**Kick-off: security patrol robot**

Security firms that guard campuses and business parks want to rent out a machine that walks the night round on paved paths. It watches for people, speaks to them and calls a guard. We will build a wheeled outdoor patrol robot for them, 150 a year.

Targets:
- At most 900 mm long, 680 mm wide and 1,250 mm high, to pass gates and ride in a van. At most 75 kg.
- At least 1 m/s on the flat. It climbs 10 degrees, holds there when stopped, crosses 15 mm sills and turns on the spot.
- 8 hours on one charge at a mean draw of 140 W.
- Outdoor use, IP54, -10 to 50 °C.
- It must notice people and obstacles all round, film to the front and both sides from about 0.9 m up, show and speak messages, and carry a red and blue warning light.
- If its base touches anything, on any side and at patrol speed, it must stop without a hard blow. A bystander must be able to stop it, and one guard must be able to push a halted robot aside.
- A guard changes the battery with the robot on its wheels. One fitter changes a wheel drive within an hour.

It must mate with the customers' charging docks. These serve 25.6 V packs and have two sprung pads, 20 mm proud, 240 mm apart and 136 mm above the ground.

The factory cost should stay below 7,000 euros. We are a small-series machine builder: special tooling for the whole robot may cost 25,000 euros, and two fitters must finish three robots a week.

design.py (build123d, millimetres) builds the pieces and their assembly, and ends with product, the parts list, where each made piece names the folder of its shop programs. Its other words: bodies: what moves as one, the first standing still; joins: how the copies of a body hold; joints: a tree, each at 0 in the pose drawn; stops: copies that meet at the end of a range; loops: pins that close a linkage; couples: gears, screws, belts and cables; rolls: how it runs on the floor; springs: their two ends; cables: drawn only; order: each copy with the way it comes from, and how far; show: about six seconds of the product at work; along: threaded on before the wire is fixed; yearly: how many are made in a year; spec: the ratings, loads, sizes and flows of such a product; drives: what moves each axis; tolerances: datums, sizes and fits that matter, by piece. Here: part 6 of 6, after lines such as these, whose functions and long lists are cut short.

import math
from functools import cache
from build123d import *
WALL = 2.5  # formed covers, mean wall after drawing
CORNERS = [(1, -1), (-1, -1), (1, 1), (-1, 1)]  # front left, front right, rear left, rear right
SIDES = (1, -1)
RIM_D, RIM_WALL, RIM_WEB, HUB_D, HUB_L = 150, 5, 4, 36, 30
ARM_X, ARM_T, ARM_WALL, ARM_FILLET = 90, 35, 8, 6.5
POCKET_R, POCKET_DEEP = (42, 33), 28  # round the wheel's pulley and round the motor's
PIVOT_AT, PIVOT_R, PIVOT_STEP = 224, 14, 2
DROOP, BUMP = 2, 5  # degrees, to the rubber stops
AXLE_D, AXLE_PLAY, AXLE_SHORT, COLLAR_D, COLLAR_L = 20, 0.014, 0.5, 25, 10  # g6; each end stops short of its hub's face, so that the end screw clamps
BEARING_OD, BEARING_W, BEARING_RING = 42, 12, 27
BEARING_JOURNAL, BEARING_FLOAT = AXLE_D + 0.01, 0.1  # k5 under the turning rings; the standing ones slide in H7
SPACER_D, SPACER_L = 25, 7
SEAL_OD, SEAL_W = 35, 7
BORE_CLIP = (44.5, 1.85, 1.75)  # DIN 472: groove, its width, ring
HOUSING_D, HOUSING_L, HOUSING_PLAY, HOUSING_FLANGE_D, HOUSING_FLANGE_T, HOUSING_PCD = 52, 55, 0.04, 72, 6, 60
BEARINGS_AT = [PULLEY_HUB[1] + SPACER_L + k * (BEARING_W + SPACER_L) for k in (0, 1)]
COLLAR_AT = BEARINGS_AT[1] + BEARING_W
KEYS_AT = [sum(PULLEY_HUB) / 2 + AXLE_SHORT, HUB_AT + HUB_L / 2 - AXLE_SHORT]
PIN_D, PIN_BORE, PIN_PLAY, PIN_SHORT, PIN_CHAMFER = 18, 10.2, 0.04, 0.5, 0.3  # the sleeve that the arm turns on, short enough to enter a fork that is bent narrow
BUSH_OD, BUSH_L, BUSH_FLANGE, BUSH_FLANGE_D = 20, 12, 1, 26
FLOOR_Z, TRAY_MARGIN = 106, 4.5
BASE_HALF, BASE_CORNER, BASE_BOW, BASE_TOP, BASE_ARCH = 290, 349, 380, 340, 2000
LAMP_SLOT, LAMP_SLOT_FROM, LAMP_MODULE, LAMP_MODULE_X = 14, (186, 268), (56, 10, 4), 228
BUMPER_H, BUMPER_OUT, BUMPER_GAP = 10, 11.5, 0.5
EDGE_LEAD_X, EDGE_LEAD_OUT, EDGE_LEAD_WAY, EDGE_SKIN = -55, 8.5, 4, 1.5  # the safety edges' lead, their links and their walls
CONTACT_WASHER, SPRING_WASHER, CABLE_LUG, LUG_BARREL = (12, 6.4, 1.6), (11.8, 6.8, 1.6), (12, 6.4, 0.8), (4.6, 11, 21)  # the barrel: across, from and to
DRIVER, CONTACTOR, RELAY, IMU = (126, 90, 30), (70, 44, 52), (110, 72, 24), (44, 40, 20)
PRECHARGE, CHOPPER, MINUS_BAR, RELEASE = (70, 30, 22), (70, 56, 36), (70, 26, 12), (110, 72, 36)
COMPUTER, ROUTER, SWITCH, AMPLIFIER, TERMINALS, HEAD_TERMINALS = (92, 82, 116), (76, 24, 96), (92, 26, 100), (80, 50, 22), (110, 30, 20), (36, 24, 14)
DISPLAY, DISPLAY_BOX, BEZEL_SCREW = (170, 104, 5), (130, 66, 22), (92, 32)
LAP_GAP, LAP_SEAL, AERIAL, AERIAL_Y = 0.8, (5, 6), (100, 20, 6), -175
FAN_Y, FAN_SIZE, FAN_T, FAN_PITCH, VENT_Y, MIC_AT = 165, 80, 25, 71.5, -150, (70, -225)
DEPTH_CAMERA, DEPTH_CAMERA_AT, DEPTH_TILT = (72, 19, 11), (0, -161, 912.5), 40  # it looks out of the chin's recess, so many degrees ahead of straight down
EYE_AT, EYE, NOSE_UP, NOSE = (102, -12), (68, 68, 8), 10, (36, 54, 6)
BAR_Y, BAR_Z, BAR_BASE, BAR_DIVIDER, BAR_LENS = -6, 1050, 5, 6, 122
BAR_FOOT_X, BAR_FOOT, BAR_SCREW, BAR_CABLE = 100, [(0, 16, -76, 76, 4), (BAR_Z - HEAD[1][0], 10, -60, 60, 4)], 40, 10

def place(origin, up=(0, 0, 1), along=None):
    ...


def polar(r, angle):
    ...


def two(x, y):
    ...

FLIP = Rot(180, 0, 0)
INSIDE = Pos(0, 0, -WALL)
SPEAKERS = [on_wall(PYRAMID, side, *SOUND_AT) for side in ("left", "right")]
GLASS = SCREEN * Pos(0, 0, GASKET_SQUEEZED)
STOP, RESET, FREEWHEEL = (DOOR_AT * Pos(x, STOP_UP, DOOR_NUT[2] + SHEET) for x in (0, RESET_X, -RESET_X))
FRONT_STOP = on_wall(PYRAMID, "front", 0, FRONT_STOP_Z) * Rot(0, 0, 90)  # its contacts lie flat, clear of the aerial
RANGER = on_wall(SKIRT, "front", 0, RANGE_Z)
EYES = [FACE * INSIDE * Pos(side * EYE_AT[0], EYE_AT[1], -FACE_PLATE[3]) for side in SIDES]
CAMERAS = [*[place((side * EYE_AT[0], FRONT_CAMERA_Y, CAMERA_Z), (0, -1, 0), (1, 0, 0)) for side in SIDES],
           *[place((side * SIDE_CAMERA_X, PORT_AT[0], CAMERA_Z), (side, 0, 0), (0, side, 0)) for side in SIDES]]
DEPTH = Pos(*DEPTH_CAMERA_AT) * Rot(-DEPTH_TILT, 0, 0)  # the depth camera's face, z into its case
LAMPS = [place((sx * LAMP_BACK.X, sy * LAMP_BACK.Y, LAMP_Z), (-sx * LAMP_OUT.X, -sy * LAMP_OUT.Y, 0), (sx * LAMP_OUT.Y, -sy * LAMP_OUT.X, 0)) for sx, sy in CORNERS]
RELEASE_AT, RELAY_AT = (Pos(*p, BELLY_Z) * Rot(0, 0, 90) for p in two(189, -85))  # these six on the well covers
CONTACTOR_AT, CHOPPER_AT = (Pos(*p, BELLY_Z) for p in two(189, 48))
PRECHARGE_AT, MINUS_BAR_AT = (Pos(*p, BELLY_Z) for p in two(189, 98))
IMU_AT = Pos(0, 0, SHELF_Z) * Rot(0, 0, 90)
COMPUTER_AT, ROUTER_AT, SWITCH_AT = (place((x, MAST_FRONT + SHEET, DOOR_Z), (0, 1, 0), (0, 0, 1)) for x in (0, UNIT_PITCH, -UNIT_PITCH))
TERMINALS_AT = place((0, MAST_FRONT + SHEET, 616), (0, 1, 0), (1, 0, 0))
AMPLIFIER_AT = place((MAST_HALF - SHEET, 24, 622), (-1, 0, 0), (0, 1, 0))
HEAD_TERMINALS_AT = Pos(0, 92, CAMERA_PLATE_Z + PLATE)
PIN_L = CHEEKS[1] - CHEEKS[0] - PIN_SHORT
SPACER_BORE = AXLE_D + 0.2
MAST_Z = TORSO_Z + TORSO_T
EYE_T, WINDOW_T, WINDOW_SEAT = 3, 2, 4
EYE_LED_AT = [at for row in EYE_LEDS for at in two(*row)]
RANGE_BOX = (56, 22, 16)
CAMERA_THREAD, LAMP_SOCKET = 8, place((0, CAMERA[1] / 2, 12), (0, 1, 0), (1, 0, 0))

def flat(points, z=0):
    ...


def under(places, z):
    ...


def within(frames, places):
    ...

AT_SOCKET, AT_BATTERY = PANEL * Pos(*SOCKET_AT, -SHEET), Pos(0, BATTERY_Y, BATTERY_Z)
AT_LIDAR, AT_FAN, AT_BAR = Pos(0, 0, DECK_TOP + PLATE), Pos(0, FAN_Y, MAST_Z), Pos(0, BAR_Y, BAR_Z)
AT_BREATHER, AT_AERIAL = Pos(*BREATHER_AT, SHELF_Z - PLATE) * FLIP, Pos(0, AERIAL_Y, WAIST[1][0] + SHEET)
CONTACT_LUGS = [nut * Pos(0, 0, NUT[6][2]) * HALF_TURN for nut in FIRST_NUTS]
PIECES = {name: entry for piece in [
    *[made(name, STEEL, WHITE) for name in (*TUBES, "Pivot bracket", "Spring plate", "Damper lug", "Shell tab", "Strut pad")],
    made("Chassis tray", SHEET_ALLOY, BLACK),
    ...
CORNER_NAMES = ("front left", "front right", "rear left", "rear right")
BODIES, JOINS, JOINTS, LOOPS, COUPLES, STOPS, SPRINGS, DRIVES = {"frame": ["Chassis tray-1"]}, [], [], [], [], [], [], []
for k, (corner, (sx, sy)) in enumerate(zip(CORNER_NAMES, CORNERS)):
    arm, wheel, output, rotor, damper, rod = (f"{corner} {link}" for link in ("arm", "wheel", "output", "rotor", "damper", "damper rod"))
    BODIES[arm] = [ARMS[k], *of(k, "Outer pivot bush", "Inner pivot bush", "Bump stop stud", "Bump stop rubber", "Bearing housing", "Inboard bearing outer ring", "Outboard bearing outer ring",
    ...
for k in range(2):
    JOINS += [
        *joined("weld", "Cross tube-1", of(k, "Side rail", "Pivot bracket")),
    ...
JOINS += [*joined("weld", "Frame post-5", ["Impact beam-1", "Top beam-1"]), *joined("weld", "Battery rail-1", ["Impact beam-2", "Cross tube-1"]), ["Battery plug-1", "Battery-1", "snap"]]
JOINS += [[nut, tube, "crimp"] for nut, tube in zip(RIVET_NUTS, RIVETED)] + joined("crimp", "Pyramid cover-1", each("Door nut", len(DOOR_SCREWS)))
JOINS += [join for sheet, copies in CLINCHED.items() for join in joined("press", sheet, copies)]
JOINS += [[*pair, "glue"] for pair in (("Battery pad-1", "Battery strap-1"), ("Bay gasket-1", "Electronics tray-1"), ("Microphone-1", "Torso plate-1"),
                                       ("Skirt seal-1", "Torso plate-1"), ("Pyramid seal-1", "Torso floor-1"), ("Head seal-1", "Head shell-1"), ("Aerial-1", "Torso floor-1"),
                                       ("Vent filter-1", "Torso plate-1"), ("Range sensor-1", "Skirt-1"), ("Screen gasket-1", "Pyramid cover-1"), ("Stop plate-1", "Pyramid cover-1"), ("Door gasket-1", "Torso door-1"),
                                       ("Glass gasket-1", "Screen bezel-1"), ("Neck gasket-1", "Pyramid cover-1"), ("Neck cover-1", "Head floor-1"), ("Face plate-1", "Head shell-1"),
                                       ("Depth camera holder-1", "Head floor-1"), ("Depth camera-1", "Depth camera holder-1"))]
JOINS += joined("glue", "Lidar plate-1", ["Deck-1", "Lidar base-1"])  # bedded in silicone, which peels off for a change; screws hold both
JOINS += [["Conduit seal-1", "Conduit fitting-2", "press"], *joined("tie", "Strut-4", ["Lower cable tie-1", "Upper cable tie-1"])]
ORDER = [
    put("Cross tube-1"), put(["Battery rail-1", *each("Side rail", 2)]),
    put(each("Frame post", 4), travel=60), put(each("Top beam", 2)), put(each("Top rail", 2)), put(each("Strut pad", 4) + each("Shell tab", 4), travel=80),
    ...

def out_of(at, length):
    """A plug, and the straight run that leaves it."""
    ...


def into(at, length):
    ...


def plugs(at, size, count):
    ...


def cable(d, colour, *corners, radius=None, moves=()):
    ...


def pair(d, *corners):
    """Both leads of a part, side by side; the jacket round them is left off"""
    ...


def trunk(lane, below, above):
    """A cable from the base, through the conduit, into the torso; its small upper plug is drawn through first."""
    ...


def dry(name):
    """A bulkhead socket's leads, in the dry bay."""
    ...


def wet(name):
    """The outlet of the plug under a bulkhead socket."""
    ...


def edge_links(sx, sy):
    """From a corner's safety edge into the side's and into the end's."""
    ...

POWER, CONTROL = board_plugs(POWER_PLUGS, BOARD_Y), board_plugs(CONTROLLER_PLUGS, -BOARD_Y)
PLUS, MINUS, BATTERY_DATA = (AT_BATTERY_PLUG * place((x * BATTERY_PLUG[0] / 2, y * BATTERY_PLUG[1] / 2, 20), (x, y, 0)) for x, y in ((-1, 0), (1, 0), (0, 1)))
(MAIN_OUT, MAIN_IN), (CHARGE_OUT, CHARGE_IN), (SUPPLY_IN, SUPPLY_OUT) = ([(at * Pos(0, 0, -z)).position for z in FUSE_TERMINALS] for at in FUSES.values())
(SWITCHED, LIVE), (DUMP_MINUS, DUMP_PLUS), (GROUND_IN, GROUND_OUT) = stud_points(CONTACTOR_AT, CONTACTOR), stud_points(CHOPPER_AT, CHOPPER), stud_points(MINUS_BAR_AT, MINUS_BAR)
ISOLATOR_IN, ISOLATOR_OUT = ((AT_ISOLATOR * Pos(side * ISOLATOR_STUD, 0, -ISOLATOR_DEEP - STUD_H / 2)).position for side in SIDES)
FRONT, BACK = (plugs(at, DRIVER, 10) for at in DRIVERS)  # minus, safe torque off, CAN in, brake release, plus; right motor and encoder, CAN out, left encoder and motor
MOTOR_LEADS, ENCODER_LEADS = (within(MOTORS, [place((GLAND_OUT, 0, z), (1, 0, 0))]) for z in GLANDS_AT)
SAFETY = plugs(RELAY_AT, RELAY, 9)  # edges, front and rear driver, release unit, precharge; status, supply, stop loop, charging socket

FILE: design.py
SOFT_START = plugs(PRECHARGE_AT, PRECHARGE, 4)  # relay, live stud, coil, switched stud
FREE = plugs(RELEASE_AT, RELEASE, 3)  # front and rear driver, relay
PC = plugs(COMPUTER_AT, COMPUTER, 8)  # range sensor, controller, network, display; fan, supply, sound, depth camera
NET = plugs(SWITCH_AT, SWITCH, 8)  # lidar, router, two cameras; supply, computer, two cameras
SOUND = plugs(AMPLIFIER_AT, AMPLIFIER, 5)  # right speaker, microphone, supply, computer, left speaker
BLOCK = plugs(TERMINALS_AT, TERMINALS, 7)  # light bar in and out, supply, switch, computer, display, amplifier
RADIO, BEACON = plugs(ROUTER_AT, ROUTER, 2), plugs(HEAD_TERMINALS_AT, HEAD_TERMINALS, 2)
CAMERA_PLUGS, LAMP_PLUGS = under(CAMERAS, 8), within(LAMPS, [Pos(0, 0, LAMP_MODULE[2])])
LIDAR_PLUGS = [AT_LIDAR * Pos(side * 3.5, 0, -14) * FLIP for side in SIDES]
SOCKET_PINS = under([AT_SOCKET * Pos(*polar(5.5, 45 + 90 * k)) for k in range(4)], 13.5)
STOP_TERMINALS, BUTTON_TERMINALS = (under([STOP * Pos(*p) for p in two(5, y)], 47) for y in (-12, 12))
DOCK_PLUS, DOCK_MINUS = within(CONTACT_LUGS, [place((LUG_BARREL[1] + 2, 0, LUG_BARREL[0] / 2), (1, 0, 0))])
EYE_TAGS = [under(within([eye], flat(EYE_LED_AT)), EYE_T + 5.5) for eye in EYES]
SPEAKER_TAGS = within(SPEAKERS, [place((0, -22.5, -WALL - 29), (0, -1, 0))])

# Supply rails
#   battery, 25.6 V 50 Ah -> its plug -> main fuse, 60 A -> isolator -> contactor and supply fuse, all in 10 mm2; every minus returns to the minus bar
#   drive rail, 25.6 V, held to 50 A by the drivers: contactor -> two dual drivers, 10 mm2; each driver feeds two motors and their brakes, and reads their encoders;
#     the precharge unit fills the drivers' capacitors before it closes the contactor; the chopper burns what a full or cold battery refuses, from 30.5 V
#   supply fuse, 15 A -> power board, 2.5 mm2
#   24 V, 5 A: power board -> safety relay and brake release unit; through the conduit -> terminal block -> computer, and the switch, which feeds router and cameras by PoE
#   12 V, 3 A: power board -> through the conduit -> terminal block -> display and amplifier
#   12 V, 3 A: power board -> lidar
#   12 V, 3 A: power board -> controller, which switches the light bar and the corner lamps
#   5 V, 1 A: controller -> its own logic and the inertial sensor
#   computer -> range sensor and depth camera, 5 V, and fan, 12 V
#   charge, 29.2 V 8 A: contacts and socket, each by its own lead and its own diodes on the power board -> charge fuse, 10 A -> the isolator's battery side,
#     so the robot charges while it is switched off, and neither the battery nor the other inlet makes an open inlet live
#     the contacts end behind the tray's rim; the dock's pads are sprung and stand 20 proud, so they meet the contacts before the dock meets the safety edge
# A patrol draws 140 W: units and lamps 85, open brakes 22, rolling 23, drivers, contactor and converters 10; nine tenths of 1280 Wh last 8.2 hours
# Stop circuit: each of two channels runs through a contact of both stop buttons, in series; the channels, the reset button and the release button reach the safety relay on eight cores of one cable;
#   the eight safety edges form one chain, ended by 8k2, on an input of their own, and a plug in the charging socket works the interlock;
#   the relay drops the contactor and, on two channels of its own, the drivers' torque; the spring brakes close, and the relay tells the controller;
#   while the release button is held, the release unit opens the brakes from its own pack, with the motors dead, and the robot can be pushed
#   the edges are the last resort, and stop it from 0.1 m/s: lidar, range sensor and depth camera slow the robot to that creep before anything in its way, and it backs no faster;
#   the depth camera sees the ground from 0.1 to 1.5 m before the bumper, wider than the robot, and so feet, pets and steps down; a stop from full speed takes 0.2 m
# Signals: computer -RS232- controller -CAN- drivers and battery; battery and charger volts from the power board to the controller;
#   lidar, cameras, computer and router on the switch; depth camera on the computer, by USB; microphone and speakers on the amplifier
# The harness is tied to the frame, with a tied loop at each cover that comes down; its ties, those loops, loose plugs and the lugs on bought units are left off
CABLES = [
    cable(7, "red", *out_of(PLUS, 28), MAIN_IN),
    cable(7, "red", MAIN_OUT, (150, 339, 254), (150, 323, 205), ISOLATOR_IN),
    cable(7, "red", ISOLATOR_OUT, (171, 321, 198), (171, 321, 252), (171, 48, 252), LIVE),
    cable(7, "red", ISOLATOR_OUT, (90, 316, 190), (90, 311, 266), (-91, 311, 266), (-102, 342, 251), SUPPLY_IN),
    cable(7, "red", ISOLATOR_IN, (104, 302, 265), (-100, 303, 265), (-100, 337, 217), CHARGE_OUT),
    cable(7, "red", SWITCHED, (192, -8, 171), (81, -8, 171), (80, -252, 171), *into(FRONT[4], 34)),
    cable(7, "red", SWITCHED, (206, -116, 163), (51, -116, 164), *into(BACK[4], 34)),
    cable(7, "red", SWITCHED, (190, 42, 163), (190, -19, 163), (174, -19, 125), (-93, -19, 125), (-206, -19, 147), DUMP_PLUS),
    cable(7, "black", *out_of(MINUS, 28), (-85, 302, 184), (-82, 302, 116), (-82, 98, 116), GROUND_IN),
    cable(7, "black", GROUND_IN, (-171, 97, 147), DUMP_MINUS),
    cable(7, "black", GROUND_OUT, (-194, 98, 161), (-194, -58, 161), (-82, -58, 161), (-82, -251, 161), *into(FRONT[0], 34)),
    cable(7, "black", GROUND_OUT, (-206, 98, 169), (-206, -111, 169), (-54, -111, 169), *into(BACK[0], 34)),
    cable(4, "red", SUPPLY_OUT, (-95, 297, 267), (41, 297, 267), (41, 118, 268), *into(Pos(0, 2, 0) * wet("battery"), 18)),
    cable(4, "black", GROUND_OUT, (-180, 98, 123), (-180, 98, 258), *into(Pos(0, -2, 0) * wet("battery"), 18)),
    cable(3, "red", *out_of(SOCKET_PINS[0], 35), (-111, 313, 240), (-111, 313, 276), (42, 309, 276), (42, 165, 276), *into(Pos(0, 1.5, 1.5) * wet("charge"), 17)),
    cable(3, "black", *out_of(SOCKET_PINS[1], 39), (-109, 309, 240), (-109, 309, 272), (40, 309, 272), *into(Pos(0, -1.5, -1) * wet("charge"), 17)),
    cable(4, "orange", *out_of(wet("charged"), 18), (13, 305, 274), (-112, 305, 275), CHARGE_IN),
    cable(3, "red", *out_of(DOCK_PLUS, 14), (-78, 353, 120), (156, 353, 120), (156, 353, 263), (156, 216, 263), (47, 216, 263), *into(Pos(0, -1.5, -1.5) * wet("dock"), 12)),
    cable(3, "black", *out_of(DOCK_MINUS, 19), (152, 353, 263), (152, 220, 263), (47, 220, 268), *into(Pos(0, 1.5, 1.5) * wet("dock"), 12)),
    *[cable(2, "yellow", *out_of(pin, 10 + step), (-227 + step, 338 - step, 178), (-227 + step, 280, 149), (-227 + step, -40, 149), *into(Pos(step, 0) * SAFETY[8], 20)) for pin, step in zip(SOCKET_PINS[2:], (2, -1))],
    cable(7, "black", *out_of(MOTOR_LEADS[0], 28), (30, -101, 248), (30, -238, 248), *into(FRONT[9], 34), moves="front left arm"),
    cable(5, "black", *out_of(ENCODER_LEADS[0], 22), (245, -103, 237), (15, -103, 237), (15, -103, 170), *into(FRONT[8], 28), moves="front left arm"),
    cable(7, "black", *out_of(MOTOR_LEADS[1], 28), (-30, -101, 248), (-30, -238, 248), *into(FRONT[5], 34), moves="front right arm"),
    cable(5, "black", *out_of(ENCODER_LEADS[1], 22), (-245, -103, 237), (-15, -103, 237), (-15, -238, 237), *into(FRONT[6], 28), moves="front right arm"),
    cable(7, "black", *out_of(MOTOR_LEADS[2], 28), (250, -138, 254), (32, -138, 254), *into(BACK[9], 34), moves="rear left arm"),
    cable(5, "black", *out_of(ENCODER_LEADS[2], 22), (268, -94, 244), (15, -94, 244), (15, -94, 163), *into(BACK[8], 28), moves="rear left arm"),
    cable(7, "black", *out_of(MOTOR_LEADS[3], 28), (-250, -138, 252), (-32, -138, 255), *into(BACK[5], 34), moves="rear right arm"),
    cable(5, "black", *out_of(ENCODER_LEADS[3], 22), (-268, -96, 244), (-15, -96, 244), *into(BACK[6], 28), moves="rear right arm"),
    cable(4, "violet", *out_of(wet("drivers"), 18), (0, -78, 272), (0, -252, 272), *into(FRONT[2], 24)),
    cable(4, "violet", *out_of(FRONT[7], 24), *into(BACK[2], 24)),
    cable(4, "violet", *out_of(BACK[7], 24), (4, -138, 274), (0, 200, 274), (-82, 270, 274), (-82, 292, 252), (-82, 325, 252), *into(BATTERY_DATA, 52)),
    cable(4, "yellow", *out_of(wet("relay supply"), 18), (-196, -90, 251), *into(SAFETY[6], 24)),
    cable(4, "yellow", *out_of(wet("relay"), 18), (-41, -113, 244), (-41, -115, 153), *into(SAFETY[5], 24)),
    cable(3, "yellow", *out_of(SAFETY[1], 20), (-20, -100, 148), (-20, -236, 149), *into(FRONT[1], 20)),
    cable(3, "yellow", *out_of(SAFETY[2], 20), (-33, -91, 151), *into(BACK[1], 20)),
    cable(3, "yellow", *out_of(SAFETY[3], 20), (-176, -92, 154), (189, -92, 160), *into(FREE[2], 20)),
    cable(3, "yellow", *out_of(SAFETY[4], 20), (-144, -55, 127), (66, -55, 127), (145, -55, 132), (145, 98, 147), *into(SOFT_START[0], 20)),
    cable(3, "yellow", *out_of(SOFT_START[2], 52), *into(plugs(CONTACTOR_AT, CONTACTOR, 1)[0], 22)),
    *[cable(3, "red", *out_of(SOFT_START[k], 36), stud) for k, stud in ((1, LIVE), (3, SWITCHED))],
    cable(3, "grey", *out_of(FREE[0], 20), (52, -100, 161), *into(FRONT[3], 20)),
    cable(3, "grey", *out_of(FREE[1], 20), (29, -91, 161), *into(BACK[3], 20)),
    cable(3, "yellow", *out_of(place((EDGE_LEAD_X, -BASE_BOW - BUMPER_GAP, FLOOR_Z + 2), (0, 1, 0)), 20), (-55, -360, 149), (-55, -115, 149), *into(SAFETY[0], 20)),
    *[cable(2, "black", *link) for corner in CORNERS for link in edge_links(*corner)],
    *pair(2, *out_of(wet("left lamps"), 12), (47, -331, 258), *into(LAMP_PLUGS[0] * Pos(-15, 0), 20)),
    *pair(2, *out_of(wet("right lamps"), 12), (-47, -143, 258), (-207, -143, 258), *into(LAMP_PLUGS[1] * Pos(-15, 0), 20)),
    *pair(2, *out_of(LAMP_PLUGS[0], 20), (222, -109, 260), *into(LAMP_PLUGS[2], 20)),
    *pair(2, *out_of(LAMP_PLUGS[1], 20), *into(LAMP_PLUGS[3], 20)),
    # In the dry bay
    cable(4, "grey", *out_of(POWER["battery"], 22), *into(dry("battery"), 17)),
    *[cable(3, "grey", *out_of(POWER[inlet], 20), *into(dry(inlet), 14)) for inlet in ("charge", "dock")],
    cable(3, "grey", *out_of(POWER["charged"], 24), (48, 121, 332), *into(dry("charged"), 14)),
    cable(4, "grey", *out_of(POWER["torso"], 22), *into(dry("torso"), 17)),
    cable(3, "grey", *out_of(POWER["relay"], 20), (25, -78, 328), *into(dry("relay supply"), 14)),
    cable(3, "grey", *out_of(CONTROL["drivers"], 20), *into(dry("drivers"), 14)),
    cable(3, "grey", *out_of(CONTROL["relay"], 20), *into(dry("relay"), 14)),
    cable(3, "grey", *out_of(CONTROL["computer"], 20), (-18, 123, 325), *into(dry("computer"), 14)),
    cable(3, "grey", *out_of(CONTROL["light bar"], 20), (28, -77, 325), (18, 168, 325), *into(dry("light bar"), 14)),
    cable(3, "grey", *out_of(CONTROL["left lamps"], 20), (25, -108, 328), *into(dry("left lamps"), 14)),
    cable(3, "grey", *out_of(CONTROL["right lamps"], 20), *into(dry("right lamps"), 14)),
    cable(4, "grey", *out_of(POWER["controller"], 24), *into(CONTROL["supply"], 24)),
    cable(3, "grey", *out_of(POWER["sense"], 20), (4, 87, 329), *into(CONTROL["sense"], 20)),
    cable(3, "grey", *out_of(plugs(IMU_AT, IMU, 1)[0], 20), *into(CONTROL["inertial"], 31)),
    # The lidar's leads have a loop, so that it is plugged in above the deck
    cable(4, "grey", *out_of(POWER["lidar"], 30), (-10, -92, 338), (3, -92, 372), *into(LIDAR_PLUGS[0], 17)),
    cable(5, "blue", *out_of(dry("lidar"), 24), (-89, 187, 336), (-4, 187, 336), *into(LIDAR_PLUGS[1], 20)),
    trunk(0, [*out_of(wet("torso"), 24), (-35, 220, 267), (-148, 220, 263), (-176, 257, 262), (-203, 257, 262)], [(-108, 0, 582), (-15, 0, 582), *into(BLOCK[2], 30)]),
    trunk(1, [*out_of(SAFETY[7], 24), (-196, -85, 257), (-208, 263, 257)], [(-133, 114, 587), (97, 114, 587), (97, 114, 701), *into(STOP_TERMINALS[0], 22)]),
    trunk(2, [*out_of(wet("light bar"), 18), (-41, 214, 269), (-152, 214, 265), (-180, 251, 265), (-214, 251, 265)], [(-139, 83, 616), (-45, 83, 616), *into(BLOCK[0], 24)]),
    trunk(3, [*out_of(wet("computer"), 18), (-41, 199, 265), (-202, 199, 265)], [(-139, 7, 577), (-12, 7, 577), (-12, 82, 577), *into(PC[1], 33)]),
    trunk(4, [*out_of(wet("lidar"), 20), (-43, 151, 265), (-208, 151, 265), (-208, 253, 265)], [(-133, 89, 604), (-68, 89, 604), *into(NET[0], 56)]),
    # In the torso every plug is reached through the door
    *[wire for button, terminal in zip((RESET, FREEWHEEL), BUTTON_TERMINALS) for wire in pair(2, *out_of(terminal, 14), *into(button * Pos(0, 0, -30) * FLIP, 30))],
    # The front stop button is wired before its cover goes on; the lead's other end is joined to the rear one at the door
    cable(3, "yellow", *out_of(STOP_TERMINALS[1], 13), (130, 122, 705), (130, -145, 659), *into(under([FRONT_STOP * Pos(5, -12)], 47)[0], 15)),
    cable(4, "grey", *out_of(BLOCK[3], 25), (-54, 58, 650), *into(NET[4], 25)),
    cable(4, "grey", *out_of(BLOCK[4], 25), (10, 80, 616), *into(PC[5], 31)),
    cable(3, "grey", *out_of(BLOCK[5], 22), (30, -6, 578), (87, -6, 578), (87, -6, 732), (87, -133, 732), *into(GLASS * Pos(30, -20, -DISPLAY_BOX[2]) * FLIP, 25)),
    cable(3, "grey", *out_of(BLOCK[6], 22), *into(SOUND[2], 22)),
    cable(3, "grey", *out_of(PC[6], 22), (24, 71, 720), (24, 71, 660), (24, 39, 645), *into(SOUND[3], 31)),
    cable(3, "grey", *out_of(PC[0], 22), (-22, 71, 571), (-22, 7, 571), (-86, 7, 571), (-86, -209, 571), *into(RANGER * INSIDE * Pos(0, 0, -RANGE_BOX[2]) * FLIP, 30)),
    cable(5, "grey", *out_of(PC[3], 42), (-87, 91, 754), (-87, -112, 745), *into(GLASS * Pos(0, 0, -DISPLAY_BOX[2]) * FLIP, 40)),
    *pair(1.5, *out_of(PC[4], 20), (0, 69, 566), *into(AT_FAN * place((0, -FAN_SIZE / 2, FAN_T - 2), (0, -1, 0)), 15)),
    cable(5, "blue", *out_of(PC[2], 42), *into(NET[5], 58)),
    cable(5, "blue", *out_of(RADIO[1], 69), *into(NET[1], 65)),
    cable(3, "black", *out_of(RADIO[0], 67), (61, 96, 647), (92, 96, 647), (92, -175, 647), *into(AT_AERIAL * place((AERIAL[0] / 2, 0, AERIAL[2] / 2), (1, 0, 0)), 20)),
    cable(2, "black", *out_of(Pos(*MIC_AT, MAST_Z + 4.5), 20), (88, 7, 568), (53, 7, 568), *into(SOUND[1], 20)),
    cable(3, "black", *out_of(SPEAKER_TAGS[0], 15), (113, 91, 729), (113, 91, 655), (33, 91, 655), *into(SOUND[4], 22)),
    cable(3, "black", *out_of(SPEAKER_TAGS[1], 15), (-113, -5, 729), (-113, -5, 580), (33, -5, 580), *into(SOUND[0], 22)),
    cable(5, "blue", *out_of(CAMERA_PLUGS[0], 35), (102, 0, 944), (4, 0, 944), (4, 0, 794), (-54, 75, 794), *into(NET[7], 42)),
    cable(5, "blue", *out_of(CAMERA_PLUGS[1], 35), (-102, -3, 944), (-10, -3, 944), (-10, -3, 794), (-68, 68, 794), *into(NET[3], 35)),
    cable(5, "blue", *out_of(CAMERA_PLUGS[2], 35), (7, 9, 944), (7, 9, 794), (-54, 84, 794), *into(NET[6], 51)),
    cable(5, "blue", *out_of(CAMERA_PLUGS[3], 35), (-9, 7, 944), (-9, 7, 794), (-68, 80, 794), *into(NET[2], 47)),
    cable(4, "black", *out_of(plugs(DEPTH, DEPTH_CAMERA, 1)[0], 22), (11, -6, 932), (11, -6, 800), (22, 40, 800), (7, 80, 800), *into(PC[7], 31)),
    cable(4, "grey", *out_of(BLOCK[1], 30), (-44.5, -11, 660), (-44.5, -11, 798), (-2, -11, 798), (-2, -11, 940), *into(BEACON[0], 24)),
    # The head shell's leads have loops, so that they are plugged in while it is held above the cameras
    cable(4, "grey", *out_of(BEACON[1], 65), (30, -140, 985), (-45, -140, 985), (-45, -6, 1002), *into(AT_BAR * Pos(-BAR_FOOT_X, 0, BAR_BASE) * FLIP, 53)),
    *[wire for sx, tags, camera in zip(SIDES, EYE_TAGS, CAMERAS) for tag, (x, _) in zip(tags[:2], EYE_LED_AT)
      for wire in pair(1.2, *out_of(tag, 10), *[(sx * EYE_AT[0] + x / 2, 50, z) for z in (974, 990)], *into(camera * LAMP_SOCKET * Pos(x / 8, 0, 2), 18))],
    *[wire for tags in EYE_TAGS for upper, lower in zip(tags, tags[2:]) for wire in pair(1.2, *out_of(upper, 7), *into(lower, 7))],
]

SUSPENSIONS = [f"{corner} suspension" for corner in CORNER_NAMES]

SLIP_R, SPIGOT_R = (AXLE_D - AXLE_PLAY) / 2, (HOUSING_D - HOUSING_PLAY) / 2
TOLERANCES = {
    "Axle": {"general": "ISO 2768-mK", "datums": [[0, (AXLE_D + COLLAR_D) / 4, COLLAR_AT], [0, BEARING_JOURNAL / 2, BEARINGS_AT[1]]],
             "features": [{"at": [0, BEARING_JOURNAL / 2, BEARINGS_AT[1]], "size": [-0.008, 0.001], "ra": 0.8},  # 20 k5
                          *[{"at": [0, SLIP_R, z], "size": [-0.006, 0.007], "ra": 0.8} for z in KEYS_AT],  # 20 g6, under pulley and wheel
                          {"at": [0, COLLAR_D / 2, COLLAR_AT + COLLAR_L / 2], "size": "h9", "ra": 0.4}]},  # the seal's track
    "Bearing housing": {"general": "ISO 2768-mK", "datums": [[(SEAL_OD + BEARING_OD) / 4, 0, COLLAR_AT - POCKET_DEEP], [SPIGOT_R, 0, (ARM_T - POCKET_DEEP) / 2]],
                        "features": [{"at": [BEARING_OD / 2, 0, BEARINGS_AT[1] - POCKET_DEEP], "size": "H7", "ra": 1.6},
                                     {"at": [SPIGOT_R, 0, (ARM_T - POCKET_DEEP) / 2], "size": [-0.03, 0.03]},
                                     {"at": [(BEARING_OD + BORE_CLIP[0]) / 4, 0, BEARINGS_AT[0] - BEARING_FLOAT - BORE_CLIP[1] - POCKET_DEEP], "place": 0.1},  # the circlip's seat, from the shoulder
                                     {"at": [SEAL_OD / 2, 0, HOUSING_L - SEAL_W / 2], "size": "H8"}]},
    "Axle spacer": {"general": "ISO 2768-mK", "datums": [[(SPACER_D + SPACER_BORE) / 4, 0, 0]],
                    "features": [{"at": [(SPACER_D + SPACER_BORE) / 4, 0, SPACER_L], "place": 0.05}, {"at": [SPACER_BORE / 2, 0, SPACER_L / 2], "size": "H11"}]},
    "Pivot sleeve": {"general": "ISO 2768-mK", "datums": [[(PIN_D + PIN_BORE) / 4, 0, 0]],
                     "features": [{"at": [(PIN_D - PIN_PLAY) / 2, 0, PIN_L / 2], "size": [-0.02, 0.02], "ra": 0.8}, {"at": [(PIN_D + PIN_BORE) / 4, 0, PIN_L], "place": 0.1}]},
    "Wheel rim": {"general": "ISO 2768-mK", "datums": [[0, HUB_D / 2, 0]], "features": [{"at": [0, AXLE_D / 2, HUB_L / 2], "size": "H7"}]},
    **{name: {"general": "ISO 2768-mK", "datums": [[PIVOT_AT / 2, 0, ARM_T]],
              "features": [{"at": [HOUSING_D / 2, 0, (POCKET_DEEP + ARM_T) / 2], "size": "H8"}, {"at": [PIVOT_AT + BUSH_OD / 2, 0, ARM_T / 2], "size": "H7"}]} for name in ("Swing arm", "Mirrored swing arm")},
}

product = {
    "name": "Security patrol robot",
    "yearly": 150,
    "pieces": PIECES,
    "bodies": BODIES,
    "joins": JOINS,
    "joints": JOINTS,
    "loops": LOOPS,
    "couples": COUPLES,
    "stops": STOPS,
    "springs": SPRINGS,
    "drives": DRIVES,
    "rolls": {"along": [0, -1, 0], "wheels": [[f"{corner} wheel", f"Tyre-{k + 1}"] for k, corner in enumerate(CORNER_NAMES)]},
    "cables": CABLES,
    "tolerances": TOLERANCES,
    "order": ORDER,
    "show": [
        {"light": True, "seconds": 0.5},
        {"move": {"roll": 600}, "seconds": 2},
        {"move": {"roll": 800, **{joint: BUMP - 1 for joint in SUSPENSIONS[:2]}}, "seconds": 0.6},
        {"move": {"roll": 1000, **{joint: 0 for joint in SUSPENSIONS[:2]}, **{joint: BUMP - 1 for joint in SUSPENSIONS[2:]}}, "seconds": 0.6},
        {"move": {"roll": 1200, **{joint: 0 for joint in SUSPENSIONS[2:]}}, "seconds": 0.6},
        {"move": {"roll": 0}, "seconds": 2.5},
    ],
    # IP54 is meant for the dry bay, the torso and the head; the room round the wheels is open below
    "spec": {"size": [783, 612, 1105], "grams": 60000, "volts": 25.6, "watts": 140, "run_hours": 8, "ip": 54, "use": "outdoor", "celsius": [-10, 50]},
}
